# Coffee station with two collaborative arms

**Who and why**
- For airports, offices and hotel lobbies that want fresh milk coffee all day without a barista.
- Two six-axis arms work at one counter beside customers: one handles the cup, the other the milk.

**Business**
- 300 stations a year.
- Build cost under €18,000 without appliances; tooling paid back within two years.
- We have assembly, machining, sheet-metal and welding shops. Regular suppliers cover castings, forgings, mouldings, extrusions, printed parts, electronics, gears and drives.

**Each arm**
- 3 kg payload at an ISO 9409-1-50-4-M6 flange; 620 mm reach.
- Every axis at 150°/s or more.
- No cable outside the links.
- A joint's electronics can be reached with the arm in place.
- A stopped arm gives way when a person pushes it.

**Station**
- Fixed parts within 1750 x 1650 mm; counter below 900 mm.
- At most 250 kg without appliances.
- Counter carries 1500 N in all. A customers' ledge on the right carries 1000 N, 240 mm out from the cabinet, without lasting set.
- Back to a wall; an emergency stop on each of the three open sides.
- 230 V, 32 A supply. Milk, spills and daily wet cleaning must not reach the electrics.

**Must work with**
- Espresso machine, 436 wide, 390 deep, 590 high. Its spout is 95 mm behind the front and 260 mm above the counter.
- Cup dispenser, 312 x 264 mm.
- Drop-in pitcher rinser, 328 x 182 mm.
- 20 L milk fridge, 340 x 400 x 450 mm, filled and removed from the left side.
- 8 oz paper cups, 72 mm across where held, their radius growing 1 mm per 10 mm of height.
- 800 ml steel pitcher, 250 g, 90 mm across.

---

## What a cup and a pitcher ask of an arm

A full pitcher weighs 0.8 + 0.25 = 1.05 kg. With a 1.2 kg gripper the flange carries 2.25 kg, inside the 3 kg rating.

The links are 284 mm (J2 to J3) and 230 mm (J3 to J4), and J6 lies 106 mm further: 620 mm in all. The flange can stand √(106² + 102.6²) = 148 mm from J4. A load centred at the flange therefore has a worst lever of 662 mm about J2, and a torque of 3 x 9.81 x 0.662 = 19.5 N m. The weight of arm and gripper adds about twice that.

## Choices that shape the station

| Question | Chosen | Why the other loses |
|---|---|---|
| Where the motors sit | Coaxial in each joint | Belts from the base must cross J2 and J3, with covers and tensioners to seal against milk |
| Joint sizes | Three | The largest gear and motor at J4 to J6 add 0.656 kg each: 0.656 x 9.81 x (0.514 + 0.514 + 0.62) = 10.6 N m more on J2 |
| What the arms stand on | 12 mm steel plate under an acrylic counter | A full 12 mm steel top weighs about 170 kg; acrylic is about 70 times less stiff than steel |
| Wiring | Ten bus wires from joint to joint | Separate motor and brake leads put 30 wires through J1, before any encoder |
| Housings | Gravity die castings | A shoulder housing milled from solid starts as a 4.6 kg block, 1200 times a year; pressure dies cost more than this volume repays |

The cost aim decides the last row. It also makes all joints of one size share their pieces.

## Six drives from three sets of parts

Each drive has a frameless motor, a 101:1 strain wave gear with a crossed roller bearing, a spring-applied brake and two ring encoders. At 180°/s the motor turns at 30 x 101 = 3030 rpm.

| Joint | Estimated holding need | Rated / peak | Motor torque x 101, before losses |
|---|---|---|---|
| J1, J2 | J2: 59 to 62 N m; J1 is upright and only accelerates | 61 / 108 N m | 81 N m |
| J3 | 30 N m | 49 / 66 N m | 63 N m |
| J4 to J6 | 9 N m at J4 | 13.5 / 34 N m | 27 N m |

Before gear friction, the brakes of 0.7, 0.4 and 0.2 N m slip at 71, 40 and 20 N m at the output. That is above each holding need, so they hold. Friction raises the push that is needed: if the gear loses a quarter, to 95, 53 and 27 N m, still below each gear's peak. A test must show that the joint turns before the gear is overloaded.

The links need little strength. The forearm's 52 mm tube with a 4 mm wall has a section modulus of 6730 mm³, so J3's peak gives 66,000 / 6730 = 10 MPa. Spigots, a dowel and radial screws join the links. Rubber bands cover the screws.

## Two vessels, two sets of fingers

One servo turns a pinion between two round racks, so both fingers move alike. At 2.2 N m and a 9 mm pitch radius each rack gets 2.2 / 0.009 / 2 = 122 N. Allowing for friction in the bushes, I count on 60 N at the pitcher.

The spout is 810 mm from the left arm's J1. With the pitcher's 70 mm fingers an upright cup gets no further than 800 mm. The cup fingers therefore hold the cup 130 mm ahead of the jaws, and carry V-shaped pads. The pitcher's fingers are curved.

## A counter that the arms do not touch

Both feet pass through the acrylic with 3 mm of sealant round them and bolt to the steel plate. Two beams in a welded tube frame carry the plate. The espresso machine's feet stand over cross rails.

Two 40 x 60 x 2 outriggers carry the ledge. If one takes the whole 1000 N at 240 mm, it sees 240,000 / 6140 = 39 MPa. The load lies 260 mm outside the levelling feet's centres, and its 260 N m cannot tip a 225 kg station.

Beside the outriggers, 12 mm of acrylic alone could break under someone perching there. A 6 mm steel plate is therefore welded onto both and let into the acrylic's underside, to 8 mm from the rim. With 1000 N on the rim, 179 mm beside the front outrigger, the plate sees about 6 x 179,000 / (254 x 6²) = 117 MPa. On the rim 240 mm out, the load pries on both outriggers: the front one bears 1000 x 258.5 / 110 = 2350 N and sees 2350 x 240 / 6140 = 92 MPa. There the load is 128.5 mm beside the front outrigger and only 14 mm short of its tip, so about 142 mm of the plate's width bends and sees 6 x 128,500 / (142 x 6²) = 151 MPa. The steel yields at 235 MPa.

A sealed partition separates a dry front room for the control and mains boxes from a wet rear room for hoses and fridge.

## Ten wires through six turning axes

Six supply wires and four signal wires run through hollow shafts, 17 mm in the large joints and 12 mm in the wrists. The larger plug is 10.7 mm across, so finished harnesses pass through. A full wrist turn is spread over 115 mm: 3130°/m, where the wire bears 3440.

Each arm has a 15 A fuse at 48 V. J1 and J2 at their rating take 14 A with brakes and gripper; all six joints would take 26 A. The control box must therefore be set to keep the lasting total to 14 A, and the fuse's derating curve must allow 93% of its rating in a warm cabinet.

A stop ramps the arms down, then removes 48 V and both torque-off lines. The fridge stays on.

## How the pieces are made

| Pieces | Material | Process and what it asks |
|---|---|---|
| Housings, foot, upper arm, forearm | Aluminium A356 | Gravity die cast, painted; only seats and joints machined |
| Output flanges | Aluminium 7075-T6 | Turned, for short M3 threads under load |
| Cable tubes, motor cases, shields, tool end | Aluminium 6061-T6 | Turned; bearing and pilot seats concentric |
| Motor shafts | Steel C45 | Turned, journals ground |
| Caps | PC-ABS | Injection moulded; drafted |
| Bands, light ring; finger pads | Silicone; EPDM | Compression moulded |
| Gripper bodies; fingers | Aluminium 6061-T6 | Turned and milled; milled from flat bar |
| Jaws; pinions | Stainless 304; steel C45 | Turned, then teeth cut |
| Frame, ledge's plate, arm plate | Mild steel S235 | Sawn tube and laser-cut sheet, welded; arm plate bolted |
| Panels, doors, grate | Stainless 304 | Laser cut; doors folded |
| Counter, disc, signs | Acrylic | Cut from sheet; counter's pocket for the ledge's plate milled; signs bent hot |

Gears, motors, brakes, bearings, seals, encoder rings, gripper servos, control boxes and appliances are bought.

## Building it and opening it again

1. Build each drive in its housing: motor and gear from the output end, brake from the rear, then flange, encoder ring and board.
2. Weld the frame with the ledge's plate, lay arm plate and counter, then fit the control and mains boxes.
3. Build shoulder and wrist assemblies on the bench, thread the harnesses inside them and close the caps of J5 and J6. The bands wait on their necks.
4. Bolt down the foot, set on both assemblies, thread the last harnesses, close the other caps and stretch the bands into their grooves.
5. Fit grippers, appliances and panels.

For service, three screws free a cap and expose the drive board. The fridge leaves through a 620 x 480 mm opening on the left.

## Check against the brief

The model that follows still lacks the connector through the tool flange, which must be in before its release.

- **3 kg payload: to be tested.** With 3 kg on top of the gripper, J2 may need 62 N m against 61 rated. The control must therefore count the gripper in the 3 kg and refuse more, so that J2 needs 62 - 1.2 x 9.81 x 0.662 = 54 N m. At full stretch its drive board bears that only for a while, and a load centred well ahead of the flange must be lighter.
- **Reach: met**, 620 mm. **Speed: met**, as J2's 250 W at 0.8 N m means 2980 rpm, or 177°/s, and no other motor is slower.
- **Flange: met**, ISO 9409-1-50-4-M6.
- **No cable outside the links: missed at the tool.** Nothing shows as far as the last joint, but a short gripper lead runs outside beyond it. A sealed connector through the tool flange must replace it, at the cost of one more seal against milk. Only 20 mm lie between the flange's recess and the servo's back, so a flat plug or a longer gripper has to be worked out.
- **Electronics reached in place: met.**
- **Stopped arm gives way: to be tested.** Before gear friction and weight, J2 slips at about 71 / 0.662 = 107 N at the flange, and at more if pushed closer in. If the gear loses a quarter, slipping takes 71 / 0.75 = 95 N m, under its 108 peak. A 1 N m brake would take 101 / 0.75 = 135 N m, which is why the springs are no stronger.
- **Moving beside customers: not shown.** Contact forces must be measured to ISO/TS 15066, and the arms' speed set by them.
- **Footprint: met**, 1564 x 1498 mm over buttons, switch handle and dispenser lid. **Counter height: met**, 800 mm.
- **Mass: to be weighed.** I estimate about 225 kg. The ledge's steel plate weighs 5.4 kg of that, and a tenth of the 250 kg is left to spare.
- **1500 N on the counter: to be tested.** The acrylic spans up to 350 mm between its supports, and its creep there must be worked out first.
- **1000 N on the ledge: to be tested.** Outriggers and steel plate stay under two thirds of their yield, but I estimate 2.5 mm of sag, and more with the load on the rim beside the outriggers. Still to be worked out are the outriggers' welds and the side rail's 2 mm wall, which no cross rail backs in line with the front one.
- **Stops: met**, one on each open side. **Supply: met**, 23 A.
- **Electrics kept dry: to be tested** by wet cleaning. Both arms' base sockets and two stop buttons lie in the wet room and rely on their own seals.
- **Appliances and vessels: met** in the layout and finger sizes: the cup reaches 800 + 60 = 860 mm, and the spout is at 810. **Grip on the paper cup: not shown.** 122 N a rack could crush it, so a gentler force that still holds a full cup must be found and set.
- **Cost and tooling payback: not costed.** Shared joint parts, gravity dies and simple rubber moulds serve them, but suppliers' prices must settle both before release.

Three more weak spots stay open. The joints have no hard stops, so software must keep the wires from overwinding; stops, or a count of turns that outlasts a power cut, must be added. The wires at J1 and J2 twist up to 2480°/m of an allowed 2550, and the wrists' margin is thin too: unless a life test clears them, they need more free length or a smaller range. The large drive boards may reach 130 °C at rated current, even with a heat pad, and need a thermal test. That could burn a hand and soften the caps, so a sensor on each stops the arm at 60 °C. From 25 °C that is a third of the rise, which leaves J2 about √(35 / 105) x 61 = 35 N m for lasting work. At full stretch even an empty gripper asks for 62 - 19.5 = 43 N m, so the motor cannot hold the arm there for long. The board must lose less heat or shed it better before release; setting the brake helps only while the arm waits. The test must show that a day of coffee stays below the limit, and that no outer face gets hotter than the sensor.

design.py (build123d, millimetres) builds the pieces and their assembly, and ends with product, the parts list, where each made piece names the folder of its shop programs. Its other words: bodies: what moves as one, the first standing still; joins: how the copies of a body hold; joints: a tree, each at 0 in the pose drawn; stops: copies that meet at the end of a range; couples: gears, screws, belts and cables; order: each copy with the way it comes from, and how far; show: about six seconds of the product at work; carries: the load of its use; yearly: how many are made in a year; spec: the ratings, loads, sizes and flows of such a product; drives: what moves each axis; tools: tool points with their payload; harnesses: wires and cables with their ends, holds and runs, cut to length. Part 1 of 5:

FILE: design.py
"""Coffee station with two six-axis collaborative arms (3 kg payload, 620 mm reach)."""

import functools
import math
from dataclasses import dataclass

from build123d import *


# ---------------------------------------------------------------- links and pose
SHOULDER_HEIGHT = 140  # mounting face to J2
SHOULDER_OFFSET = 140  # J1 to the upper arm's centre line
UPPER_ARM = 284  # J2 to J3
ELBOW_OFFSET = 123  # upper arm's centre line back to the forearm's
FOREARM = 230  # J3 to J4
WRIST_STEP = 106  # forearm to J5, and J4 to J6
TOOL_REACH = 102.6  # J5 to the tool flange
ARM_X, ARM_Y = 357, -108  # the feet stand either side of the counter's centre line
POSE = {"left": (149, -33.5, 129.5, 94, 118, 0), "right": (-7, 8.5, -106.5, -81, -79, 14)}  # from the upright arm
RANGE = (360, 360, 165, 360, 360, 360)
SPEED = 180
RATIO = 101  # flexspline of 200 teeth held, circular spline of 202 as the output

# ---------------------------------------------------------------- what all joints share
SEAM = 0.5  # running gap between two links
LEAD_IN = 0.5
SLIP = 0.04  # a pilot's play, taken off the shaft
SPIGOT_PLAY = 0.1  # likewise, for a spigot that countersunk radial screws centre
DOWEL_PRESS = 0.02  # a dowel's hole is reamed this much under
BOND = 0.05  # play of a bonded seat
M3_CLEAR, M3_CORE, M3_COUNTERBORE, M3_COUNTERSINK = 3.4, 2.5, 6, 7
SOCKET_DEPTH = 10
SCREW_RING = 5  # a socket's end to its radial screws, which the band hides
BAND_W, BAND_T = 8, 1.5
BAND_GRIP = 0.5  # a band's free radius is this much under its groove's
GROOVE_W, GROOVE_DEPTH = 8.2, 1.1
SEAM_CORD, SEAM_RING_GAP = 1, 0.8  # an O-ring between each spigot's end and its socket's floor
REBATE_AT = SOCKET_DEPTH - SEAM_RING_GAP
HEAD_SINK = 0.14  # countersunk heads lie this far under the surface
KEY_D, KEY_L, KEY_PROUD = 3, 6, 1.5  # dowel that clocks each spigot
KEYWAY_W, KEYWAY_DEPTH, KEYWAY_L = 3.1, 2.8, 7
RADIAL_THREAD, RADIAL_DRILL = 6.5, 7.5
BLEND = 5  # between a housing's barrel and its branch
LEDGE_L, LEDGE_THREAD, LEDGE_DRILL = 14, 11, 12  # the gear unit is screwed to this ledge
STACK_PIN_L, STACK_PIN_SEAT, STACK_PIN_HOLE = 16, 8, 3.1  # a dowel in the ledge clocks motor case, shield and gear
FLANGE_T = 3  # of bearing shield and motor case
BEARING_W, BEARING_LIP = 7, 1
JOURNAL_PRESS = 0.01  # k6
SPRING_GAP, SPRING_FREE, SPRING_T = 2, 3.8, 0.45  # wave spring at the floating front bearing: fitted, free, strip
BEARING_FLOAT = 0.03  # play of that bearing's seat
END_TURN = 3  # of the stator's winding
LEAD_SLOT_L, LEAD_SLOT_W = 11, 5  # way for the motor's leads
PILOT_L = 1
WAVE_AT, WAVE_W = 1.5, 7  # wave generator
SEAL_W, INNER_SEAL_W = 4, 3  # the gear's grease lies between these two seals
NOSE_AT = -1.5  # the motor shaft's nose runs in the inner seal
BRAKE_T, BRAKE_SPIGOT, BRAKE_HUB = 12, 0.8, 3  # spigot and hub clamp the rear bearing's two rings
BRAKE_ANGLE, BRAKE_THREAD, BRAKE_DRILL = 90, 5.8, 6.7  # its three screws
OUTPUT_SCREW_SEAT = 3.5
TUBE_AT, TUBE_PLAY, TUBE_BEARING_W, DISH_DEPTH = -6.5, 0.02, 4, 2  # the cable tube's seat and its rear bearing
# Both encoder rings centre on a pilot, and a thread only draws them home. Their heights count from the brake's back.
RING_PITCH, RING_TOP, RING_LIP = 0.5, 6.5, 1
MOTOR_RING_AT, TUBE_BEARING_AT, OUTPUT_RING_AT = BRAKE_HUB - BRAKE_T, -3.5, 0.7
RING_PILOT_L, RING_PLAY = 2, 0.01
RING_RUN_OUT, RING_RELIEF = 1, 0.7  # each thread ends in a groove so wide and so much under its diameter
RING_KEY_D, RING_KEY_DEPTH, RING_KEY_CIRCLE = 2.5, 1.5, 18  # four seats for a pin key, inside the output's tracks
OUTPUT_RING_R, MOTOR_RING_R = 17, 20
OUTPUT_POLES, OUTPUT_POLE_PAIR, NONIUS_STEP = 32, 3, 3.6  # the nonius track lies this far inside the master track
MOTOR_POLES, MOTOR_POLE_PAIR = 30, 4
POST_CIRCLE, POST_ANGLE = 48, 60  # spacers, board holes, pillars and cap screws
SPACER_L, PILLAR_L = 8, 20
BOARD_D, BOARD_HOLE, BOARD_T = 64, 12, 1.6  # the bus plugs pass the hole one after the other
LINER_BORE, LINER_LIP, GROMMET_SLIT = 10, 0.8, 0.3  # a slit liner keeps the wires off that hole's edge and grips nothing
BOARD_NOTCH_X, BOARD_NOTCH_W = 20.5, 26
HUB_PLUGS, EDGE_PLUGS, TOOL_PLUGS = (-18, 17, 45), (0, 24.5, 0), (1, -14.6, 180)  # x, y and angle of each pair of bus plugs
POWER_PLUG_AT, SIGNAL_PLUG_AT = -3.5, 4.8  # along such a pair
MOTOR_PLUG, BRAKE_PLUG = (-2, -25), (20, -17.5)  # on the drive board
# At J1 to J3 a soft pad and a plate take the drive board's heat to the brake's back, outside the encoder rings.
HEAT_PLATE_T, HEAT_PLATE_RS, HEAT_ANGLE, HEAT_SWEEP, HEAT_NOTCH = 5, (MOTOR_RING_R + 1, 35), 250, 72, 7.5
HEAT_SCREW_ANGLES = (262, 280)  # on the circle of the brake's own screws
HEAT_PAD_FREE, HEAT_PAD_RS = 3.5, (MOTOR_RING_R + 1.5, BOARD_D / 2)
TIE_HOLE, TIE_HOLE_AT = 2.2, (25.4, 15.4)  # a cable tie holds the bus in the notch
POWER, SIGNALS = ("+48V",) * 3 + ("GND",) * 3, ("CANH", "STO_A", "CANL", "STO_B")  # pins of the two bus plugs, from 1 on
PHASES = "UUVVWW"  # pins 1 to 6 of a motor's plug
TOOL_BUS = ("TOOL_24V", "RS485_A", "GND", "RS485_B")  # pins 1 to 4 of the M8 socket, IEC 61076-2-104
CAP_H, CAP_WALL, CAP_EDGE, CAP_LIP = 9, 2.5, 7, 3
CAP_GAP = 0.3  # a cap stands on its three pillars, clear of the rim
PRY_W, PRY_H, PRY_DEPTH = 8, 1.2, 1.5  # two notches for a blade, outside the O-ring
ORING_CORD, ORING_DEPTH = 1.5, 2  # squeezed radially round the cap's lip


@dataclass(frozen=True)
class Size:
    """One of the three joint sizes. Stations ending in _at are measured from the output face toward the cap."""

    name: str
    r: float  # barrel
    wall: float
    face: float  # centre to the output face
    back: float  # centre to the top of the cap
    branch: float  # centre to the end of the branch
    gear: int  # catalogue size of the strain wave unit; this and all below
    gear_d: float
    cup_d: float
    spline_w: float
    roller_w: float
    brim_t: float
    output_circle: float
    screws: int  # in each ring
    gear_screw: int
    stator_l: float
    rotor_d: float
    series: str  # shaft bearings, inner seal and encoder rings come in two sizes
    journal: float
    brake: str
    brake_d: float

    neck_r = property(lambda s: s.r - 0.5)
    groove_r = property(lambda s: s.neck_r - GROOVE_DEPTH)
    socket_r = property(lambda s: s.r - 6)
    spigot_r = property(lambda s: s.socket_r - SPIGOT_PLAY / 2)
    rebate_r = property(lambda s: s.socket_r - 1.5)
    throat_r = property(lambda s: s.socket_r - 2)
    front = property(lambda s: SEAM - s.face)
    rim = property(lambda s: s.back - CAP_H - CAP_GAP)
    lip_seat_r = property(lambda s: s.r - 3)
    oring_seat_r = property(lambda s: s.r - 2)
    oring_bore = property(lambda s: 2 * (s.oring_seat_r - ORING_CORD))
    gear_circle = property(lambda s: s.gear_d - 6)
    spline_d = property(lambda s: s.gear_d - 20)
    stator_d = property(lambda s: s.gear_d - 20)
    case_d = property(lambda s: s.gear_d - 14)
    ledge_d = property(lambda s: s.gear_d - 12)
    bearing_d = property(lambda s: s.journal + 12)
    rotor_seat = property(lambda s: s.journal + 3)
    shaft_end = property(lambda s: s.journal - 0.5)
    shaft_flats = property(lambda s: s.journal - 2)
    ring_pilot = property(lambda s: s.shaft_flats + 1)
    shaft_bore = property(lambda s: s.tube_d + 1)
    tube_d = property(lambda s: s.journal - 5)
    tube_bore = property(lambda s: s.tube_d - 3)
    tube_thread = property(lambda s: s.tube_d - RING_PITCH)
    nose_d = property(lambda s: s.shaft_flats - 0.1)
    seal_d = property(lambda s: s.gear_d + 1)
    inner_seal_d = property(lambda s: s.shaft_flats + 6)
    shaft_bearing = property(lambda s: (s.journal, s.bearing_d, BEARING_W))
    tube_bearing = property(lambda s: (s.tube_d, 27 if s.series == "Large" else 21, TUBE_BEARING_W))  # 6704 and 6702
    brake_circle = property(lambda s: s.brake_d - 8)
    lead_x = property(lambda s: s.stator_d / 2 - 3)
    roller_at = property(lambda s: s.spline_w + 1)
    brim_at = property(lambda s: s.roller_at + s.roller_w)
    shield_at = property(lambda s: s.brim_at + s.brim_t)
    case_at = property(lambda s: s.shield_at + FLANGE_T)
    ledge_at = property(lambda s: s.case_at + FLANGE_T)
    front_bearing_at = property(lambda s: s.shield_at + BEARING_LIP)
    stator_at = property(lambda s: s.front_bearing_at + BEARING_W + 1)
    rear_bearing_at = property(lambda s: s.stator_at + s.stator_l + 0.7 + BEARING_LIP)
    brake_at = property(lambda s: s.rear_bearing_at + BEARING_W + BRAKE_SPIGOT)
    spacer_at = property(lambda s: s.brake_at + BRAKE_T)
    flats_at = property(lambda s: s.brake_at - BRAKE_SPIGOT - 0.2)
    pilot_at = property(lambda s: s.brake_at + BRAKE_HUB - 0.3)
    thread_at = property(lambda s: s.brake_at + BRAKE_HUB + RING_PILOT_L)
    shaft_end_at = property(lambda s: s.spacer_at + TUBE_BEARING_AT - 0.3)
    tube_thread_at = property(lambda s: s.spacer_at + OUTPUT_RING_AT + RING_PILOT_L)
    tube_end_at = property(lambda s: s.spacer_at + RING_TOP - RING_LIP)
    board_at = property(lambda s: s.spacer_at + SPACER_L)
    pillar_at = property(lambda s: s.board_at + BOARD_T)
    boss_l = property(lambda s: s.face + s.back - s.pillar_at - PILLAR_L)
    tube_l = property(lambda s: s.tube_end_at - TUBE_AT)


SHOULDER = Size("Shoulder", r=54, wall=4.5, face=63, back=68, branch=77, gear=20, gear_d=90, cup_d=52, spline_w=8.5,
                roller_w=17.5, brim_t=3, output_circle=62, screws=12, gear_screw=35, stator_l=29, rotor_d=41,
                series="Large", journal=25, brake="Large brake", brake_d=64)
ELBOW = Size("Elbow", r=46, wall=4, face=54, back=62, branch=75, gear=17, gear_d=80, cup_d=44, spline_w=7.5,
             roller_w=16, brim_t=3, output_circle=54, screws=8, gear_screw=35, stator_l=20, rotor_d=37,
             series="Large", journal=25, brake="Elbow brake", brake_d=64)
WRIST = Size("Wrist", r=37.5, wall=4, face=48, back=62, branch=58, gear=14, gear_d=70, cup_d=36, spline_w=7,
             roller_w=14, brim_t=2.5, output_circle=44, screws=6, gear_screw=30, stator_l=18, rotor_d=32,
             series="Small", journal=20, brake="Small brake", brake_d=54)
JOINT_SIZES = (SHOULDER, SHOULDER, ELBOW, WRIST, WRIST, WRIST)

# ---------------------------------------------------------------- foot, upper arm, forearm
FOOT_H = SHOULDER_HEIGHT - SHOULDER.face
FOOT_R, FOOT_RIM, FOOT_UNDER_R = 67, 22, 53
FOOT_CIRCLE, FOOT_SEAT = 120, 23  # four M6, seated 3 above the counter; the circle lets a driver pass the 107 mm neck
M6_CLEAR, M6_COUNTERBORE, FOOT_POCKET = 6.5, 10.5, 12
FOOT_PINS = ((-10, -59), (-10, 59))  # a 5 H7 hole and a 5 x 7 slot
FOOT_PIN_D, FOOT_PIN_PLAY, FOOT_PIN_DEPTH, FOOT_SLOT_L = 5, 0.02, 4, 7
FOOT_PIN_L, FOOT_PIN_SEAT = 10, 6.5  # pressed to the floor of its hole in the arm plate
FOOT_GAP, FOOT_COVE, FOOT_BEAD = 3, 2, 6  # a coved bead of sealant closes the counter's hole
FOOT_WEB_AT, FOOT_WEB_T = 18, 5  # carries the base socket
BASE_THREAD = 20  # M20 x 1.5 of the M23 panel socket
SPIGOT_L, SPIGOT_WALL = 9.8, 6.5
LINK_WALL = 4
UPPER_L = UPPER_ARM - SHOULDER.branch - ELBOW.branch
UPPER_WAIST_R = 35
FORE_TOP = ELBOW_OFFSET - ELBOW.face
FORE_END = FOREARM - WRIST.branch
FORE_R, FORE_FLARE = 26, 115
FORE_BEND_Z, FORE_BEND_X = 56, 95  # where the swept elbow begins and ends
# The elbow's outline on the inside and on the outside of its bend, as Bezier points (x, z).
FORE_INSIDE = ((ELBOW.neck_r, FORE_BEND_Z), (ELBOW.neck_r, 36), (66, FORE_R), (FORE_BEND_X, FORE_R))
FORE_OUTSIDE = ((-ELBOW.neck_r, FORE_BEND_Z), (-ELBOW.neck_r, 0), (15, -FORE_R), (FORE_BEND_X, -FORE_R))

# ---------------------------------------------------------------- tool end, from J6's output face
TOOL_L = TOOL_REACH - WRIST.face
TOOL_HOUSING_L, LIGHT_W = 38, 5
LIGHT_BEAD = 0.5  # on each face of the light ring, which is also the flange's seal
TOOL_BORE, TOOL_PILOT_D, TOOL_PILOT_L = 47, 60, 1.5
TOOL_CIRCLE, TOOL_ANGLE, TOOL_SCREW_SEAT = 54, 20, 7.5  # four M3 hold the flange
TOOL_KEY_ANGLE, TOOL_KEY_SEAT, TOOL_KEY_PLAY = 34, 3.5, 0.02  # a dowel clocks the flange
TOOL_WEB_TOP, TOOL_SPACER_L = 14.5, 3  # the tool board stands on two spacers
TOOL_BOARD_AT, TOOL_BOARD_D, TOOL_BOARD_CIRCLE = TOOL_WEB_TOP + TOOL_SPACER_L, 46, 37
BUS_GRIP_D, BUS_GRIP_X = 3, 2.2  # the two holes of the tool board's grommet
TOOL_SOCKET_AT, TOOL_SOCKET_THREAD = 29, 8
TOOL_PORT_D, TOOL_PORT_DEPTH = 12, 0.6  # a flat seat for the socket's gasket
TOOL_PORT_R = WRIST.neck_r - TOOL_PORT_DEPTH
LIGHT_WINDOW = 20
# ISO 9409-1-50-4-M6
ISO_BOSS_D, ISO_BOSS_H, ISO_CIRCLE, ISO_RECESS_D, ISO_DEPTH, ISO_PIN_D = 63, 6.5, 50, 31.5, 6.2, 6
ISO_THREAD, ISO_DRILL = 8, 9.5  # blind, so that nothing wet reaches the tool board
TOOL_FLANGE_T = TOOL_L - TOOL_HOUSING_L - LIGHT_W

# ---------------------------------------------------------------- gripper, from the tool flange
GRIP_R, GRIP_BORE = 37, 68
GRIP_TURN = -90  # on the flange, so that plug and cable lie beside the vessel, whichever way up it is held
GRIP_PLATE_T, GRIP_RIM, GRIP_SCREWS_AT, GRIP_BOLT_SEAT = 12, 3, 7.5, 5.5
GRIP_PILOT_L, GRIP_PLATE_HOLE = 4, 20
GRIP_GROOVE_AT, GRIP_GROOVE_W, GRIP_GROOVE_D = 9.7, 1.3, 66.4  # O-ring round the plate's spigot
GRIP_BODY_L, GRIP_HEAD_L, GRIP_FLAT_X, GRIP_FLAT_L = 112, 29, 30, 27
SERVO_D, SERVO_L, SERVO_PILOT, SERVO_CIRCLE, SERVO_SHAFT, SERVO_FLAT = 36, 72, 22, 28, 8, 3.5
SERVO_SCREW_SEAT = 5
GROMMET_AT, GROMMET_HOLE = 40, 7
MODULE, PINION_TEETH, PINION_W, BACKLASH = 1, 18, 8, 0.1
PITCH_R = MODULE * PINION_TEETH / 2
# Each jaw is a round rack that runs right through the head, in a bush and a seal on either side.
JAW_D, JAW_PLAY, JAW_GAPS, JAW_TRAVEL, JAW_DEPTH, JAW_WAY = 10, 0.04, 9, 16, 16, 10.5
JAW_Y = PITCH_R - MODULE + JAW_D / 2
BUSH_D, BUSH_L, BUSH_PRESS, JAW_SEAL_D, JAW_SEAL_W = 12, 6, 0.04, 14, 3
BUSH_OVER = 0.06  # a bush's free bore is this much over, as it closes when it is pressed in
RUNNER_D, RUNNER_L, RUNNER_AT, RUNNER_PLAY = 6, 8, 4, 0.06  # its slot keeps the jaw from turning, and stops it
PINION_AT = GRIP_HEAD_L - JAW_DEPTH - PINION_W / 2  # from the servo's face
COVER_T, COVER_SCREWS = 3, (24, 56)
COVER_RING_D, COVER_GROOVE_W, COVER_GROOVE_DEPTH = 44, 2, 1.2
FINGER_X, FINGER_T, FINGER_W, FINGER_ANGLE = 42, 8, 20, 20  # its inner face stands at FINGER_X at half travel
HEEL_L, HEEL_STEP, HEEL_YS = 9, 10, (JAW_D / 2 + 1 - JAW_Y, JAW_Y + 12)  # the finger's heel steps aside to its jaw
# The slit heel clamps the jaw's full round; its pinch screw lies in a notch of the jaw, and so also keys it.
HEEL_T, HEEL_RAMP, HEEL_SLIT, PINCH_Y, PINCH_CLEAR_TO, M5_CLEAR = 16, 16, 1, 6.6, 3.5, 5.5
NOTCH_W, NOTCH_FLOOR = 6, 4
PINCH = Pos(FINGER_X + HEEL_T / 2, JAW_Y + PINCH_Y, -HEEL_L) * Rot(180, 0, 0)
JAW_ENDS = (-GRIP_FLAT_X - JAW_TRAVEL / 2 - 2, FINGER_X + HEEL_T)
RETAINER, RETAINER_T, RETAINER_HOLE, RETAINER_SCREWS = (18, 42), 1.2, 10.8, 10  # shuts each flat's two seals in
PAD_R, PAD_T, PAD_W, PAD_ANGLE, PAD_SQUEEZE = 45, 2, 20, 36, 0.3
FINGER_R = PAD_R + PAD_T
FINGER_CX = FINGER_X - FINGER_R * math.cos(math.radians(FINGER_ANGLE))
VEE_L, VEE_T, VEE_ANGLE, CUP_TAPER = 32, 3, 20, 0.1  # the cup's pads touch it along four lines
GRIP_NOSE = GRIP_RIM + GRIP_BODY_L
FINGER_L = {"left": 130, "right": 70}  # from the jaw to the vessel's axis; the long ones carry the cup under the spout
HELD_R = {"left": 36, "right": 45}  # paper cup and milk pitcher
OPENING = {"left": HELD_R["left"] / math.cos(math.radians(VEE_ANGLE)) + VEE_T - FINGER_X - PAD_SQUEEZE,
           "right": HELD_R["right"] - PAD_R - FINGER_CX - PAD_SQUEEZE}  # of each jaw, from half travel

# ---------------------------------------------------------------- station
COUNTER_TOP = 800
COUNTER_W, COUNTER_D, COUNTER_T, COUNTER_CORNER = 1220, 1460, 12, 25
LOBE_X, LOBE_Y, LOBE_R = 705, 98, 222
RINSER_AT, RINSER_W, RINSER_D, RINSER_DEPTH = (-9, 2), 328, 182, 45
RINSER_STAR_X, GRATE_T = 51, 2
RINSER_INLET, RINSER_DRAIN = (RINSER_STAR_X, 0, -67), (-102, 0, -68)  # mouths of its two stubs
DISC_AT, DISC_D, DISC_T = (0, -574), 164, 2
TABLET_AT, TABLET = (-486, -641), (248, 159, 8)
TABLET_RIM, TABLET_WINDOW_AT, TABLET_LENS_AT = 1.5, (-86, 16), (-106, 58)
ESPRESSO_AT, DISPENSER_AT = (251, 333), (-392, 462)
LARGE_SIGN_AT, LARGE_SIGN = (-92, 668), (210, 305)
SMALL_SIGN_AT, SMALL_SIGN = (712, 94), (140, 208)
SIGN_T, SIGN_FOOT, SIGN_BEND_R, SIGN_LEAN = 3, 60, 4, 12
FRAME_W, FRAME_D, FRAME_TOP, FRAME_BOTTOM = 1212, 1452, COUNTER_TOP - COUNTER_T, 60
TUBE, TUBE_WALL, RAIL_H = 40, 2, 60
LEG_X, LEG_Y, LEG_L = (FRAME_W - TUBE) / 2, (FRAME_D - TUBE) / 2, FRAME_TOP - FRAME_BOTTOM
CROSS_L, SIDE_L = FRAME_W - 2 * TUBE, FRAME_D - 2 * TUBE
LEG_PLATE_T = 12
SILL_AT = FRAME_BOTTOM + 20  # underside of the lower rails
BEAM_YS, BEAM_TOP = (-215, 135), FRAME_TOP - RAIL_H + TUBE  # two beams carry the arm plate
SHELF_T, SHELF_YS = 2, (-700, BEAM_YS[0])  # from the front rail to a joist under the front beam
SHELF_TOP = SILL_AT + TUBE + SHELF_T
# A partition parts the dry front room, which holds all the electrics, from the wet rear room, which is open to the floor.
# It stands on the front beam's back, before every opening of the counter, and is sealed to counter and arm plate.
PARTITION_T, PARTITION_Y, PARTITION_BEAD, DAM_W = 1.5, BEAM_YS[0] + TUBE / 2, 5, 20
CORD_D, CORD_HOLE, SERIAL_D, SERIAL_HOLE, GLAND_Z = 9, 12, 5, 8, 690  # grommets high in the partition
GLAND_XS = {"espresso": (180, 120), "dispenser": (-180, -120)}  # for the mains cord and the serial cable
ARM_CABLE_D, ARM_CABLE_HOLE, ARM_GLAND_Z = 10, 40, 620  # this hole and the next pass a plug, and a slit grommet shuts them
STOP_CABLE_D, STOP_CABLE_HOLE, STOP_GLAND_X = 4.8, 20, 480
SUPPLY_D, SUPPLY_THREAD, SUPPLY_AT = 13, 20, (-535, -660)  # M20 x 1.5 gland in the shelf, IEC 62444
SERVICE_XS, SERVICE_Y = {"espresso": 151, "hoses": 351, "dispenser": -392}, 560  # holes under the appliances
SERVICE_HOLE, COLLAR_H, APPLIANCE_FOOT = 50, 6, 12
HOSE_RAIL_Y = 45
# Two outriggers as deep as the side rail carry the counter's lobe; the rear beam and a rail in line with the second back them.
OUTRIGGER_L, OUTRIGGER_MITRE, OUTRIGGER_YS, OUTRIGGER_CAP = 254, 60, (75, 185), (39, 117, 1.5)
# A steel plate on the outriggers is let into the lobe's underside, this far from its rim; the play lets the acrylic grow.
LOBE_PLATE_T, LOBE_PLATE_RIM, LOBE_PLATE_PLAY, LOBE_PLATE_CORNER = 6, 8, 2, 10
PACKER, PACKER_YS = (400, 30), (-130, 135)  # on the arm plate, under the counter either side of the rinser
BEARER_YS = (-330, 360)  # two more rails under the counter
PLATE_W, PLATE_T, PLATE_EDGE, PLATE_CABLE_HOLE = 900, 12, 25, 60
PLATE_BOLT_XS, WASHER_T = (-420, -260, 260, 420), 1.6  # M8 from below, so that a key reaches them under the counter
SLEEVE_D, SLEEVE_WALL, SLEEVE_HOLE = 16, 3, 16.25  # keep the bolts from crushing the beams
MOUNT_Z = BEAM_TOP + PLATE_T
PANEL_T, PANEL_SCREW_ZS = 1.2, (90, 365, 640)  # screw heights up the leg
RIVET_NUT_D, RIVET_NUT_HEAD, RIVET_NUT_L = 7, 8, 10  # M5, with a small countersunk head
STOP_AT = {"Front panel": (530, 650), "Side panel": (500, 630), "Service panel": (-500, 630)}  # one on each open side
STOP_HOLE, STOP_L = 22.3, 45  # IEC 60947-5-1
SWITCH_AT, SWITCH_CASE, SWITCH_GLAND_X, SWITCH_GLAND_L = (-480, 620), (80, 110, 70), 20, 20  # main switch on the front panel
DOOR_W, DOOR_H, DOOR_T, DOOR_LAP, DOOR_Z, DOOR_SWING = 660, 520, 1.5, 20, 330, 120
DOOR_DEPTH, DOOR_BEND_R = 15, 2  # each door is a folded pan
DOOR_XS = {"Front panel": 0, "Service panel": -270}  # to the dry room and to the wet room
# A post of the frame stands either side of each door, and the panel is screwed to it above and below each hinge.
JAMB_X, JAMB_D, JAMB_SCREW_ZS = DOOR_W / 2 + 8, 20, [DOOR_Z + z for z in (-235, -145, 145, 235)]
HINGE_OUT, HINGE_L, HINGE_PITCH = 9, 30, 380  # the axis stands this far off the panel and off the door's edge
LOCK_X, LOCK_L, CAM_L, CAM_T = DOOR_W / 2 - DOOR_LAP - 25, 40, 45, 4
CONTROL_BOX, CONTROL_Y = (245, 180, 90), -420
MAINS_BOX, MAINS_Y, COMPUTER, COMPUTER_Y = (245, 130, 200), -610, (160, 120, 55), -360
EAR_L, EAR_T = 17, 2
SHELF_EARTHS, PLATE_EARTH = ((-544, -305), (544, -305), (-130, -260)), (-230, -258)  # one screw for each earth wire
EARTH_STUD_AT, EARTH_STUD_FLANGE, EARTH_STUD_L = (-230, -655), 2, 16  # M6, for the supply's protective conductor alone
BOX_EARTH_X, LUG_T = 80, 0.8
# The milk fridge faces the wet room's door, on a shelf of its own; its feet stand over the hose rail and a rail behind that.
FRIDGE_W, FRIDGE_D, FRIDGE_H, FRIDGE_DOOR_T, FRIDGE_PLINTH = 340, 400, 450, 40, 45
FRIDGE_X, FRIDGE_RAIL_Y, FRIDGE_MARGIN, FRIDGE_GLAND_X = -550, 335, 15, -60
FRIDGE_Y = (HOSE_RAIL_Y + FRIDGE_RAIL_Y) / 2
FRIDGE_PORT_AT, FRIDGE_CORD_X, FRIDGE_CORD_Z, FRIDGE_OUTLET_Y = (0, 350), -120, 400, MAINS_Y + 30
MILK_HOSE_D, MILK_TIE_X, MILK_INLET_AT = 6, 0, (SERVICE_XS["hoses"] - 6, SERVICE_Y - 15)

UP = (Align.CENTER, Align.CENTER, Align.MIN)
DOWN = (Align.CENTER, Align.CENTER, Align.MAX)
FLIP = Rot(180, 0, 0)
RINSER = Pos(*RINSER_AT, COUNTER_TOP)
FRIDGE = Pos(FRIDGE_X, FRIDGE_Y, SHELF_TOP) * Rot(0, 0, -90)


# ================================================================ sketches and patterns
def outline(corners, plane=Plane.XZ):
    """A closed sketch through (u, v) corners. A third number rounds that corner, or chamfers it if negative."""
    with BuildSketch() as sketch:
        Polygon(*[corner[:2] for corner in corners], align=None)
        for u, v, size in (corner for corner in corners if len(corner) == 3):
            vertex = sketch.vertices().sort_by_distance((u, v, 0))[0]
            if size > 0:
                fillet(vertex, size)
            elif size < 0:
                chamfer(vertex, -size)
    return plane * sketch.sketch


def ring(bore, outside, z0, z1):
    """Half section of a plain ring."""
    return outline([(bore / 2, z0), (outside / 2, z0), (outside / 2, z1), (bore / 2, z1)])


def on_circle(d, count, z=0, start=0):
    """Places on a bolt circle."""
    return [Rot(0, 0, start + 360 * k / count) * Pos(d / 2, 0, z) for k in range(count)]


def radial(r, count, z=0, start=0):
    """Places round a cylinder, each with its z pointing outward."""
    return [place * Rot(0, 90, 0) for place in on_circle(2 * r, count, z, start)]


def drilled(d, depth, core=None, drill_depth=None):
    """Half section of a blind hole down from z = 0 with its drill point; a thread or reamed seat on a deeper core."""
    core, drill_depth = core or d, drill_depth or depth
    step = [(core / 2, -depth), (core / 2, -drill_depth)] if core < d else []
    return outline([(0, 0), (d / 2, 0), (d / 2, -depth), *step, (0, -drill_depth - 0.3 * core)])


@functools.cache
def blind_hole(*sizes):
    with BuildPart() as hole:
        revolve(drilled(*sizes), Axis.Z)
    return hole.part


def half_pitch(s):
    return 180 / s.screws


def stack_pin(s, z=0):
    """The place of the ledge's dowel, between two of the gear's screws."""
    return on_circle(s.gear_circle, 1, z, 180 + half_pitch(s))[0]


def dowel_seat(d, depth):
    """A blind hole, reamed for a dowel to be pressed in."""
    return blind_hole(d - DOWEL_PRESS, depth, d - 0.1, depth + 0.5)


@functools.cache
def socket_cuts(s):
    """What is cut from every socket, whose end lies at z = 0 with the metal below: band groove, keyway, screw holes."""
    with BuildPart() as cuts:
        revolve(ring(2 * s.groove_r, 2 * s.r + 2, -SCREW_RING - GROOVE_W / 2, -SCREW_RING + GROOVE_W / 2), Axis.Z)
        with BuildSketch(Plane.XY.rotated((0, 0, half_pitch(s)))):
            with Locations((s.socket_r, 0)):
                RectangleRounded(2 * KEYWAY_DEPTH, KEYWAY_W, 1.3)
        extrude(amount=-KEYWAY_L)
        with Locations(*radial(s.groove_r, s.screws, -SCREW_RING)):
            Cylinder(M3_CLEAR / 2, 5.5, align=DOWN)
            with Locations((0, 0, 0.05)):
                Cone(1, M3_COUNTERSINK / 2 + 0.05, M3_COUNTERSINK / 2 - 0.95, align=DOWN)
    return cuts.part


def socket_bore(s, plane):
    """Half section of a socket's bore with its lead-in, from the end at v = 0 downward."""
    return outline([(0, 0), (s.socket_r + LEAD_IN, 0), (s.socket_r, -LEAD_IN), (s.socket_r, -SOCKET_DEPTH),
                    (0, -SOCKET_DEPTH)], plane)


def spigot_corners(s, length):
    """From a spigot's lead-in over the O-ring's rebate to its end, as (r, distance from its root)."""
    return [(s.spigot_r, REBATE_AT, -0.4), (s.rebate_r, REBATE_AT, 0), (s.rebate_r, length, 0)]


@functools.cache
def spigot_holes(s):
    """The ring of M3 threads and the dowel's hole in every spigot, in the plane z = 0."""
    with BuildPart() as holes:
        with Locations(*radial(s.socket_r, s.screws)):
            add(blind_hole(3, RADIAL_THREAD, M3_CORE, RADIAL_DRILL))
        with Locations(*radial(s.socket_r, 1, start=half_pitch(s))):
            add(dowel_seat(KEY_D, KEY_L - KEY_PROUD))
    return holes.part


def flatted_bore(s):
    """The bore with two flats that a wave generator or brake hub has."""
    with BuildSketch() as bore:
        Circle(s.shaft_end / 2)
        Rectangle(s.shaft_flats, s.journal, mode=Mode.INTERSECT)
    return bore.sketch


# ================================================================ joints: made pieces
@functools.cache
def housing_skin(s):
    """Barrel along z and branch along x, blended into one another."""
    with BuildPart() as skin:
        with Locations((0, 0, s.front)):
            Cylinder(s.r, s.rim - s.front, align=UP, rotation=(0, 0, 180))
        with BuildSketch(Plane.YZ.rotated((-90, 0, 0))):
            Circle(s.neck_r)
        extrude(amount=s.branch)
        fillet([e for e in skin.edges() if e.geom_type not in (GeomType.LINE, GeomType.CIRCLE)], BLEND)
    return skin.part


def housing_room(s, stock=0, past=0):
    """The cored room in a housing. Stock narrows the faces that are bored later; past carries it out of the ends."""
    ledge, inner = s.ledge_at - s.face, s.r - s.wall
    with BuildPart() as room:
        with BuildSketch(Plane.YZ.rotated((-90, 0, 0))):
            Circle(s.throat_r)
        extrude(amount=s.branch + past)
        sleeve_r = min(s.gear_d / 2 + 3.5, s.r)
        revolve(outline([(0, s.front), (sleeve_r, s.front), (sleeve_r, ledge + LEDGE_L), (0, ledge + LEDGE_L)]),
                Axis.Z, mode=Mode.SUBTRACT)
        revolve(outline([(0, s.front - past), (s.gear_d / 2 - stock, s.front - past),
                         (s.gear_d / 2 - stock, ledge - stock, stock), (s.ledge_d / 2 - stock, ledge - stock),
                         (s.ledge_d / 2 - stock, ledge + LEDGE_L), (inner, ledge + LEDGE_L, 2),
                         (inner, s.rim + past), (0, s.rim + past)]), Axis.Z)
    return room.part


def housing(s):
    branch_end = Pos(s.branch, 0, 0) * Rot(0, 90, 0)
    with BuildPart() as part:
        add(housing_skin(s))
        add(housing_room(s), mode=Mode.SUBTRACT)
        with Locations((0, 0, s.front)):
            Cylinder(s.seal_d / 2, LEAD_IN + SEAL_W, align=UP, mode=Mode.SUBTRACT)
            Cone(s.seal_d / 2 + LEAD_IN, s.seal_d / 2 - LEAD_IN, 2 * LEAD_IN, align=UP, mode=Mode.SUBTRACT)
        with Locations((0, 0, s.rim)):
            Cylinder(s.lip_seat_r, CAP_LIP + 0.5, align=DOWN, mode=Mode.SUBTRACT)
            Cylinder(s.oring_seat_r, ORING_DEPTH, align=DOWN, mode=Mode.SUBTRACT)
            Cone(s.oring_seat_r - 0.3, s.oring_seat_r + 0.3, 0.6, align=DOWN, mode=Mode.SUBTRACT)
        revolve(branch_end * socket_bore(s, Plane.XZ), Axis.X, mode=Mode.SUBTRACT)
        with Locations(branch_end):
            add(socket_cuts(s), mode=Mode.SUBTRACT)
        with Locations(*[place * FLIP for place in on_circle(s.gear_circle, s.screws, s.ledge_at - s.face)]):
            add(blind_hole(3, LEDGE_THREAD, M3_CORE, LEDGE_DRILL), mode=Mode.SUBTRACT)
        with Locations(stack_pin(s, s.ledge_at - s.face) * FLIP):
            add(dowel_seat(KEY_D, STACK_PIN_SEAT), mode=Mode.SUBTRACT)
    return part.part


def make_shoulder_housing():
    return housing(SHOULDER)


def make_elbow_housing():
    return housing(ELBOW)


def make_wrist_housing():
    return housing(WRIST)


def dome_sections(s, r, z0, z1, edge):
    """Circles up a drafted, round-edged dome, whose crown falls away further on the side of the branch."""
    sections = []
    for angle in range(0, 85, 12):
        rise = math.sin(math.radians(angle)) / math.sin(math.radians(84))
        turn = 1 - math.cos(math.radians(angle))
        shift = 0.4 * (s.r - 32) * turn
        plane = Plane((-shift, 0, z0 + (z1 - z0) * rise), x_dir=(0, 1, 0))
        sections.append(Face(Wire.make_circle(r - 0.3 * rise - edge * turn - shift, plane)))
    return sections


def cap_hollow(s):
    with BuildPart() as hollow:
        loft(dome_sections(s, s.lip_seat_r - 1.4, -CAP_LIP - 1, CAP_H - CAP_WALL, 3.5))
    return hollow.part


def cap_inside(s):
    """The lip that centres the cap, and its three bosses."""
    lip_r = s.lip_seat_r - 0.15
    with BuildPart() as inside:
        revolve(outline([(0, 0), (lip_r, 0), (lip_r - 0.1, -CAP_LIP, -0.3), (0, -CAP_LIP)]), Axis.Z)
        add(cap_hollow(s), mode=Mode.SUBTRACT)
        with Locations(*on_circle(POST_CIRCLE, 3, CAP_H - 2, POST_ANGLE)):
            Cone(3.4, 3.7, s.boss_l - 2, align=DOWN)
    return inside.part


def cap_screw_hole(s):
    r, sink_r = M3_CLEAR / 2, M3_COUNTERSINK / 2
    with BuildPart() as hole:
        revolve(outline([(0, 1), (sink_r + 1, 1), (r + 0.1, r + 0.1 - sink_r), (r, -s.boss_l), (0, -s.boss_l)]), Axis.Z)
    return hole.part


def pry_notches(s):
    with BuildPart() as notches:
        with BuildSketch():
            with PolarLocations(s.r, 2, 90):
                Rectangle(2 * PRY_DEPTH, PRY_W)
        extrude(amount=PRY_H, taper=5)
    return notches.part


def cap(s):
    with BuildPart() as part:
        loft(dome_sections(s, s.r, 0, CAP_H, CAP_EDGE))
        add(cap_hollow(s), mode=Mode.SUBTRACT)
        add(cap_inside(s))
        add(pry_notches(s), mode=Mode.SUBTRACT)
        with Locations(*on_circle(POST_CIRCLE, 3, CAP_H, POST_ANGLE)):
            add(cap_screw_hole(s), mode=Mode.SUBTRACT)
    return part.part


def make_shoulder_cap():
    return cap(SHOULDER)


def make_elbow_cap():
    return cap(ELBOW)


def make_wrist_cap():
    return cap(WRIST)


def band(s):
    inside, outside = s.groove_r - BAND_GRIP, s.groove_r + BAND_T
    with BuildPart() as part:
        revolve(outline([(inside, -BAND_W / 2), (outside, -BAND_W / 2, 0.5), (outside, BAND_W / 2, 0.5),
                         (inside, BAND_W / 2)]), Axis.Z)
    return part.part


def make_shoulder_band():
    return band(SHOULDER)


def make_elbow_band():
    return band(ELBOW)


def make_wrist_band():
    return band(WRIST)


def output_flange_section(s):
    """The output face is z = 0; the spigot lies below it, the pilot for the circular spline above."""
    pilot_r, seat_r, bore_r = s.cup_d / 2 + 1 - SLIP / 2, (s.tube_d + BOND) / 2, s.tube_bore / 2
    dish_r, dish, seal_r, seal = s.output_circle / 2 - 5, DISH_DEPTH - SOCKET_DEPTH, s.inner_seal_d / 2, PILOT_L - INNER_SEAL_W
    end = [(r, -z, edge) for r, z, edge in spigot_corners(s, SOCKET_DEPTH)]
    return outline([(seal_r, PILOT_L, -0.3), (pilot_r, PILOT_L, -0.3), (pilot_r, 0), (s.spigot_r, 0, -LEAD_IN),
                    *end, (dish_r, -SOCKET_DEPTH), (dish_r - DISH_DEPTH, dish), (bore_r, dish, 1.2), (bore_r, TUBE_AT),
                    (seat_r, TUBE_AT), (seat_r, seal, -0.3), (seal_r, seal)])


def output_flange(s):
    with BuildPart() as part:
        revolve(output_flange_section(s), Axis.Z)
        with Locations(*[p * FLIP for p in on_circle(s.output_circle, s.screws, -SOCKET_DEPTH, half_pitch(s))]):
            CounterBoreHole(M3_CLEAR / 2, M3_COUNTERBORE / 2, OUTPUT_SCREW_SEAT)
        with Locations((0, 0, -SCREW_RING)):
            add(spigot_holes(s), mode=Mode.SUBTRACT)
    return part.part


def make_shoulder_output_flange():
    return output_flange(SHOULDER)


def make_elbow_output_flange():
    return output_flange(ELBOW)


def make_wrist_output_flange():
    return output_flange(WRIST)


def thread_relief(d, shoulder):
    return ring(d - RING_RELIEF, d + 1, shoulder, shoulder + RING_RUN_OUT)


def cable_tube_section(s):
    """It stands in the output flange; its far end runs in a bearing, whose seat also centres the output's encoder ring."""
    bore_r, r, thread_r, step = s.tube_bore / 2, (s.tube_d - TUBE_PLAY) / 2, s.tube_thread / 2, s.tube_thread_at - TUBE_AT
    return outline([(bore_r, 0), (r, 0, -0.4), (r, step - 0.3), (thread_r, step), (thread_r, s.tube_l, -0.3), (bore_r, s.tube_l)])


def cable_tube(s):  # guards the wires and brings the output's angle to the encoder
    with BuildPart() as part:
        revolve(cable_tube_section(s), Axis.Z)
        revolve(thread_relief(s.tube_thread, s.tube_thread_at - TUBE_AT), Axis.Z, mode=Mode.SUBTRACT)
    return part.part


def make_shoulder_cable_tube():
    return cable_tube(SHOULDER)


def make_elbow_cable_tube():
    return cable_tube(ELBOW)


def make_wrist_cable_tube():
    return cable_tube(WRIST)


def shield_section(s):
    """A boss that reaches into the flexspline holds the wave spring."""
    outside, pilot_r, seat_r = (s.gear_d - SLIP) / 2, (s.stator_d - SLIP) / 2, (s.bearing_d + BEARING_FLOAT) / 2
    top, floor, boss_r = BEARING_LIP + BEARING_W, BEARING_LIP - SPRING_GAP, s.cup_d / 2 - 1
    return outline([(seat_r - 2.5, -SPRING_GAP), (boss_r, -SPRING_GAP, -0.3), (boss_r, 0), (outside, 0, -0.3),
                    (outside, FLANGE_T, -0.3), (pilot_r, FLANGE_T), (pilot_r, top, -LEAD_IN), (seat_r, top, -LEAD_IN),
                    (seat_r, floor), (seat_r - 2.5, floor)])


def shield(s):  # carries the front shaft bearing
    with BuildPart() as part:
        revolve(shield_section(s), Axis.Z)
        with PolarLocations(s.gear_circle / 2, s.screws):
            Hole(M3_CLEAR / 2)
        with Locations(stack_pin(s)):
            Hole(STACK_PIN_HOLE / 2)
    return part.part


def make_shoulder_shield():
    return shield(SHOULDER)


def make_elbow_shield():
    return shield(ELBOW)


def make_wrist_shield():
    return shield(WRIST)


def motor_case_section(s):
    outside, wall_r, stator_r, seat_r = (s.gear_d - SLIP) / 2, s.case_d / 2, s.stator_d / 2, s.bearing_d / 2
    stop = s.stator_at + s.stator_l - END_TURN - s.case_at
    lip, top = s.rear_bearing_at - s.case_at, s.brake_at - s.case_at
    return outline([(stator_r, 0, -LEAD_IN), (outside, 0, -0.3), (outside, FLANGE_T, -0.3), (wall_r, FLANGE_T),
                    (wall_r, top, -LEAD_IN), (seat_r, top, -0.3), (seat_r, lip), (seat_r - 1.5, lip),
                    (seat_r - 1.5, lip - BEARING_LIP), (stator_r - 1, lip - BEARING_LIP), (stator_r - 1, stop), (stator_r, stop)])


def motor_case(s):  # seats the stator and the fixed rear shaft bearing
    top = s.brake_at - s.case_at
    floor_t = s.brake_at - s.rear_bearing_at
    with BuildPart() as part:
        revolve(motor_case_section(s), Axis.Z)
        with PolarLocations(s.gear_circle / 2, s.screws):
            Hole(M3_CLEAR / 2)
        with Locations(stack_pin(s)):
            Hole(STACK_PIN_HOLE / 2)
        with Locations(*on_circle(s.brake_circle, 3, top, BRAKE_ANGLE)):
            add(blind_hole(3, BRAKE_THREAD, M3_CORE, BRAKE_DRILL), mode=Mode.SUBTRACT)
        with BuildSketch(Plane.XY.offset(top)):
            with Locations((s.lead_x, 0)):
                SlotOverall(LEAD_SLOT_L, LEAD_SLOT_W, rotation=90)
        extrude(amount=-floor_t - 2, mode=Mode.SUBTRACT)
    return part.part


def make_shoulder_motor_case():
    return motor_case(SHOULDER)


def make_elbow_motor_case():
    return motor_case(ELBOW)


def make_wrist_motor_case():
    return motor_case(WRIST)


def motor_shaft_section(s, grinding=0):
    """In the joint's stations: nose, wave generator's seat, journal, rotor seat, collar, journal, brake's seat, pilot, thread."""
    bore_r, end_r, seat_r = s.shaft_bore / 2, (s.shaft_end - SLIP) / 2, (s.rotor_seat - BOND) / 2
    journal_r, nose_r, thread_r = (s.journal + JOURNAL_PRESS) / 2 + grinding, s.nose_d / 2 + grinding, s.shaft_flats / 2
    front, rear, pilot_r = s.front_bearing_at, s.rear_bearing_at, (s.ring_pilot - RING_PLAY) / 2 + grinding
    collar = s.stator_at + s.stator_l - END_TURN
    return outline([(bore_r, NOSE_AT), (nose_r, NOSE_AT, -0.3 - grinding), (nose_r, WAVE_AT), (end_r, WAVE_AT + 0.8),
                    (end_r, front - 1), (journal_r, front), (journal_r, front + BEARING_W), (seat_r, front + BEARING_W, -0.3),
                    (seat_r, collar), (seat_r + 1, collar), (seat_r + 1, collar + 2), (seat_r, collar + 3), (seat_r, rear),
                    (journal_r, rear), (journal_r, s.flats_at - 0.6), (end_r, s.flats_at - 0.1), (end_r, s.pilot_at - 0.5),
                    (pilot_r, s.pilot_at), (pilot_r, s.thread_at - 0.3), (thread_r, s.thread_at),
                    (thread_r, s.shaft_end_at, -0.3), (bore_r, s.shaft_end_at)])


def motor_shaft(s):
    with BuildPart() as part:
        revolve(motor_shaft_section(s), Axis.Z)
        revolve(thread_relief(s.shaft_flats, s.thread_at), Axis.Z, mode=Mode.SUBTRACT)
        for z0, z1 in ((WAVE_AT, WAVE_AT + WAVE_W), (s.flats_at, s.thread_at)):
            with Locations(*on_circle(s.shaft_flats - SLIP + 2, 2, z0)):
                Box(2, s.journal, z1 - z0, align=UP, mode=Mode.SUBTRACT)
    return part.part


def make_shoulder_motor_shaft():
    return motor_shaft(SHOULDER)


def make_elbow_motor_shaft():
    return motor_shaft(ELBOW)


def make_wrist_motor_shaft():
    return motor_shaft(WRIST)


def drive_board_outline():
    with BuildSketch() as sketch:
        Circle(BOARD_D / 2)
        with Locations((BOARD_NOTCH_X + 10, 0)):
            RectangleRounded(20, BOARD_NOTCH_W, 2, mode=Mode.SUBTRACT)
        Circle(BOARD_HOLE / 2, mode=Mode.SUBTRACT)
    return sketch.sketch


def make_drive_board():
    with BuildPart() as part:
        extrude(drive_board_outline(), BOARD_T)
        with PolarLocations(POST_CIRCLE / 2, 3, POST_ANGLE):
            Hole(1.6)
        with Locations(TIE_HOLE_AT):
            Hole(TIE_HOLE / 2)
    return part.part


def heat_sector(inner, outer):
    """A sector under the bridge and the motor's plug, notched for one of the board's spacers."""
    with BuildSketch() as sector:
        with BuildLine():
            arcs = [CenterArc((0, 0), r, HEAT_ANGLE, HEAT_SWEEP) for r in (inner, outer)]
            for k in (0, 1):
                Line(arcs[0] @ k, arcs[1] @ k)
        make_face()
        with PolarLocations(POST_CIRCLE / 4, 1, -POST_ANGLE):
            SlotCenterToCenter(POST_CIRCLE / 2, HEAT_NOTCH, mode=Mode.SUBTRACT)
    return sector.sketch


def heat_screws(z):
    return [on_circle(SHOULDER.brake_circle, 1, z, angle)[0] for angle in HEAT_SCREW_ANGLES]


def make_heat_plate():  # bedded on the brake in heat paste
    with BuildPart() as part:
        extrude(heat_sector(*HEAT_PLATE_RS), HEAT_PLATE_T)
        with Locations(*heat_screws(HEAT_PLATE_T)):
            CounterSinkHole(M3_CLEAR / 2, M3_COUNTERSINK / 2, counter_sink_angle=90)
    return part.part


# ================================================================ joints: bought pieces
def make_circular_spline(s):
    with BuildPart() as part:
        revolve(ring(s.cup_d + 0.1, s.spline_d, 0, s.spline_w), Axis.Z)
        Cylinder(s.cup_d / 2 + 1, PILOT_L + 0.2, align=UP, mode=Mode.SUBTRACT)
        chamfer(part.edges().group_by(Axis.Z)[0], 0.3)
        with PolarLocations(s.output_circle / 2, s.screws, half_pitch(s)):
            Hole(M3_CLEAR / 2)
    return part.part

def make_flexspline(s):
    """The hat-shaped flexspline, in the joint's stations."""
    cup_r, outside, web = s.cup_d / 2, (s.gear_d - SLIP) / 2, s.brim_at + 1
    with BuildPart() as part:
        revolve(outline([(cup_r - 0.6, WAVE_AT), (cup_r, WAVE_AT), (cup_r, web), (outside - 6.5, web),
                         (outside - 6.5, s.brim_at), (outside, s.brim_at), (outside, s.shield_at),
                         (outside - 6.5, s.shield_at), (outside - 6.5, web + 0.6), (cup_r - 0.6, web + 0.6)]), Axis.Z)
        with PolarLocations(s.gear_circle / 2, s.screws):
            Hole(M3_CLEAR / 2)
        with Locations(stack_pin(s)):
            Hole(STACK_PIN_HOLE / 2)
    return part.part


def make_wave_generator(s):
    with BuildPart() as part:
        Cylinder(s.cup_d / 2 - 0.65, WAVE_W, align=UP)
        revolve(ring(s.cup_d - 9, s.cup_d - 3.5, 0, 1), Axis.Z, mode=Mode.SUBTRACT)
        extrude(flatted_bore(s), WAVE_W, mode=Mode.SUBTRACT)
    return part.part


def raceway(r, middle, size=2.5):
    """The vee in which a bearing's rollers or balls run, from below to above."""
    return [(r, middle - size), (r + size, middle), (r, middle + size)]


def make_roller_inner_ring(s):
    bore_r, r, top = s.cup_d / 2 + 1, s.gear_d / 2 - 9, s.roller_w + 1
    with BuildPart() as part:
        revolve(outline([(bore_r, 0), (r, 0), *raceway(r, 1 + s.roller_w / 2), (r, top), (bore_r, top)]), Axis.Z)
        with PolarLocations(s.output_circle / 2, s.screws, half_pitch(s)):
            Cylinder(1.5, 8, align=UP, mode=Mode.SUBTRACT)
    return part.part


def make_roller_outer_ring(s):
    r, outside = s.gear_d / 2 - 9 + SLIP, (s.gear_d - SLIP) / 2
    with BuildPart() as part:
        revolve(outline([(outside, 0), (r, 0), *raceway(r, s.roller_w / 2), (r, s.roller_w), (outside, s.roller_w)]), Axis.Z)
        with PolarLocations(s.gear_circle / 2, s.screws):
            Hole(M3_CLEAR / 2)
    return part.part


def lip_seal(shaft, bore, width):
    """Free sizes: the rubber jacket is 0.3 over its bore, the lip 0.5 under its shaft."""
    lip_r, outside, wall = shaft / 2 - 0.25, bore / 2 + 0.15, min((bore - shaft) / 6, 1.5)
    with BuildPart() as part:
        revolve(outline([(lip_r + 0.6, 0), (outside, 0), (outside, width), (outside - wall, width), (outside - wall, 1.2),
                         (lip_r + 0.6 + wall, 1.2), (lip_r + wall, width - 0.5), (lip_r, width - 0.5), (lip_r, width - 1.5)]), Axis.Z)
    return part.part


def make_lip_seal(s):
    return lip_seal(s.spline_d, s.seal_d, SEAL_W)


def make_inner_seal(s):
    return lip_seal(s.shaft_flats, s.inner_seal_d, INNER_SEAL_W)


def make_o_ring(bore, cord):
    with BuildPart() as part:
        Torus((bore + cord) / 2, cord / 2)
    return part.part


def make_stator(s):
    """A stack of laminations with twelve coils."""
    bore = s.rotor_d + 1
    coil_l = (s.stator_d - bore) / 2 - 2.2
    with BuildPart() as part:
        revolve(ring(bore, s.stator_d - BOND, END_TURN, s.stator_l - END_TURN), Axis.Z)
        chamfer(part.edges().filter_by(GeomType.CIRCLE).group_by(SortBy.RADIUS)[-1], 0.4)
        with PolarLocations(bore / 2 + 0.5 + coil_l / 2, 12):
            Box(coil_l, 0.24 * bore, s.stator_l, align=UP)
    return part.part


def make_rotor(s):
    with BuildPart() as part:
        revolve(ring(s.rotor_seat, s.rotor_d, 0, s.stator_l - 2 * END_TURN), Axis.Z)
        chamfer(part.edges().filter_by(GeomType.CIRCLE).group_by(SortBy.RADIUS)[0], 0.3)
    return part.part


def make_bearing_inner_ring(bore, outside, width):
    r = bore / 2 + 0.15 * (outside - bore)
    with BuildPart() as part:
        revolve(outline([(bore / 2, 0, -0.3), (r, 0), *raceway(r, width / 2, 1), (r, width), (bore / 2, width, -0.3)]), Axis.Z)
    return part.part


def make_bearing_outer_ring(bore, outside, width):
    r = bore / 2 + 0.15 * (outside - bore) + SLIP
    with BuildPart() as part:
        revolve(outline([(r, 0), (outside / 2, 0, -0.3), (outside / 2, width, -0.3), (r, width), *raceway(r, width / 2, 1)[::-1]]),
                Axis.Z)
    return part.part


def make_wave_washer(s):
    """Preloads the shaft bearings."""
    r, crest = s.bearing_d / 2, SPRING_GAP + 0.2 - SPRING_T
    half = [(0.1 * r, crest), (0.55 * r, 0), (0.65 * r, 0), (0.85 * r, crest), (r, crest)]
    wave = [(-x, z) for x, z in half[::-1]] + half
    with BuildPart() as part:
        extrude(outline(wave + [(x, z + SPRING_T) for x, z in wave[::-1]]), r, both=True)
        revolve(ring(s.bearing_d - 5, s.bearing_d - 0.2, -1, SPRING_FREE), Axis.Z, mode=Mode.INTERSECT)
    return part.part


def brake_threads(s):
    """In the brake's back: for the board's spacers, and for the heat plate."""
    return on_circle(POST_CIRCLE, 3, BRAKE_T, POST_ANGLE) + ([] if s is WRIST else heat_screws(BRAKE_T))


def make_brake(s):
    bore, disc_d = s.journal + 6, s.brake_circle - 7
    with BuildPart() as part:
        Cylinder(s.brake_d / 2, BRAKE_T, align=UP)
        Cylinder((s.bearing_d - SLIP) / 2, BRAKE_SPIGOT, align=DOWN)
        Hole(bore / 2)
        revolve(ring(s.journal, disc_d + 1, 1.35, BRAKE_HUB + 0.15), Axis.Z, mode=Mode.SUBTRACT)
        with Locations((s.brake_d / 2, 0)):
            Box(15, LEAD_SLOT_L, BRAKE_T, align=UP, mode=Mode.SUBTRACT)
        with Locations(*on_circle(s.brake_circle, 3, BRAKE_T, BRAKE_ANGLE)):
            CounterBoreHole(M3_CLEAR / 2, M3_COUNTERBORE / 2, 1)
        with Locations(*brake_threads(s)):
            Hole(1.5, 7)
    return part.part


def make_brake_disc(s):
    with BuildPart() as part:
        revolve(ring(s.shaft_flats - 1, s.journal + 3, -BRAKE_SPIGOT, BRAKE_HUB), Axis.Z)
        revolve(ring(s.journal, s.brake_circle - 7, 1.5, BRAKE_HUB), Axis.Z)
        extrude(flatted_bore(s), BRAKE_HUB, both=True, mode=Mode.SUBTRACT)
    return part.part


def ring_bore(pilot, thread_d, start, end):
    """Corners of an encoder ring's bore, from the far end of its thread down to the mouth of its pilot."""
    step = start + RING_PILOT_L + RING_RUN_OUT
    return [(thread_d / 2, end), (thread_d / 2, step), (pilot / 2, step), (pilot / 2, start, -0.2)]


def make_motor_encoder_ring(s):
    """Its hub is the shaft's nut and seats the tube's bearing; a steel rim inside the magnet screens the output's ring."""
    seat_r, rim_r = (s.tube_bearing[1] - JOURNAL_PRESS) / 2, OUTPUT_RING_R + 0.5
    with BuildPart() as part:
        revolve(outline([*ring_bore(s.ring_pilot, s.shaft_flats, MOTOR_RING_AT, TUBE_BEARING_AT), (seat_r + 1.5, MOTOR_RING_AT, -0.3),
                         (seat_r + 1.5, 1), (MOTOR_RING_R, 1, -2), (MOTOR_RING_R, RING_TOP), (rim_r, RING_TOP), (rim_r, RING_TOP - 3),
                         (seat_r, RING_TOP - 3, -LEAD_IN), (seat_r, TUBE_BEARING_AT)]), Axis.Z)
        with Locations(*on_circle(2 * rim_r - 3, 2, RING_TOP - 3)):  # for a pin spanner
            Hole(1, 2)
    return part.part


def make_output_encoder_ring(s):
    """Its lip stops on the tube's end, which sets the reader's gap, and gives the wires a rounded mouth."""
    hub_r, bore_r, lip = s.tube_d / 2 + 2, s.tube_bore / 2, RING_TOP - RING_LIP
    with BuildPart() as part:
        revolve(outline([*ring_bore(s.tube_d, s.tube_thread, OUTPUT_RING_AT, lip), (hub_r, OUTPUT_RING_AT, -1), (hub_r, RING_TOP - 2),
                         (OUTPUT_RING_R, RING_TOP - 2), (OUTPUT_RING_R, RING_TOP), (bore_r, RING_TOP, 0.5), (bore_r, lip)]), Axis.Z)
        with Locations(*on_circle(RING_KEY_CIRCLE, 4, RING_TOP, 45)):
            Cylinder(RING_KEY_D / 2, RING_KEY_DEPTH, align=DOWN, mode=Mode.SUBTRACT)
    return part.part


def make_thermal_pad():
    """As the board squeezes it. It insulates, and the tails of the motor's and the brake's plugs sink into it."""
    with BuildPart() as part:
        extrude(heat_sector(*HEAT_PAD_RS), SPACER_L - HEAT_PLATE_T)
    return part.part


def make_spacer(length):
    """Hexagon spacer, M3 male and female."""
    with BuildPart() as part:
        with BuildSketch():
            RegularPolygon(2.75, 6, major_radius=False)
        extrude(amount=length)
        Cylinder(1.5, 6, align=DOWN)
        with Locations((0, 0, length)):
            Hole(1.5, min(length - 2, 10))
    return part.part


# ================================================================ links
def foot_hollow_above(past=0):
    """The drafted wall of the hollow over the web, from the socket down."""
    return [(SHOULDER.throat_r + 0.035 * past, FOOT_H - SOCKET_DEPTH + past),
            (SHOULDER.throat_r - 1.5, FOOT_WEB_AT + FOOT_WEB_T, 3)]
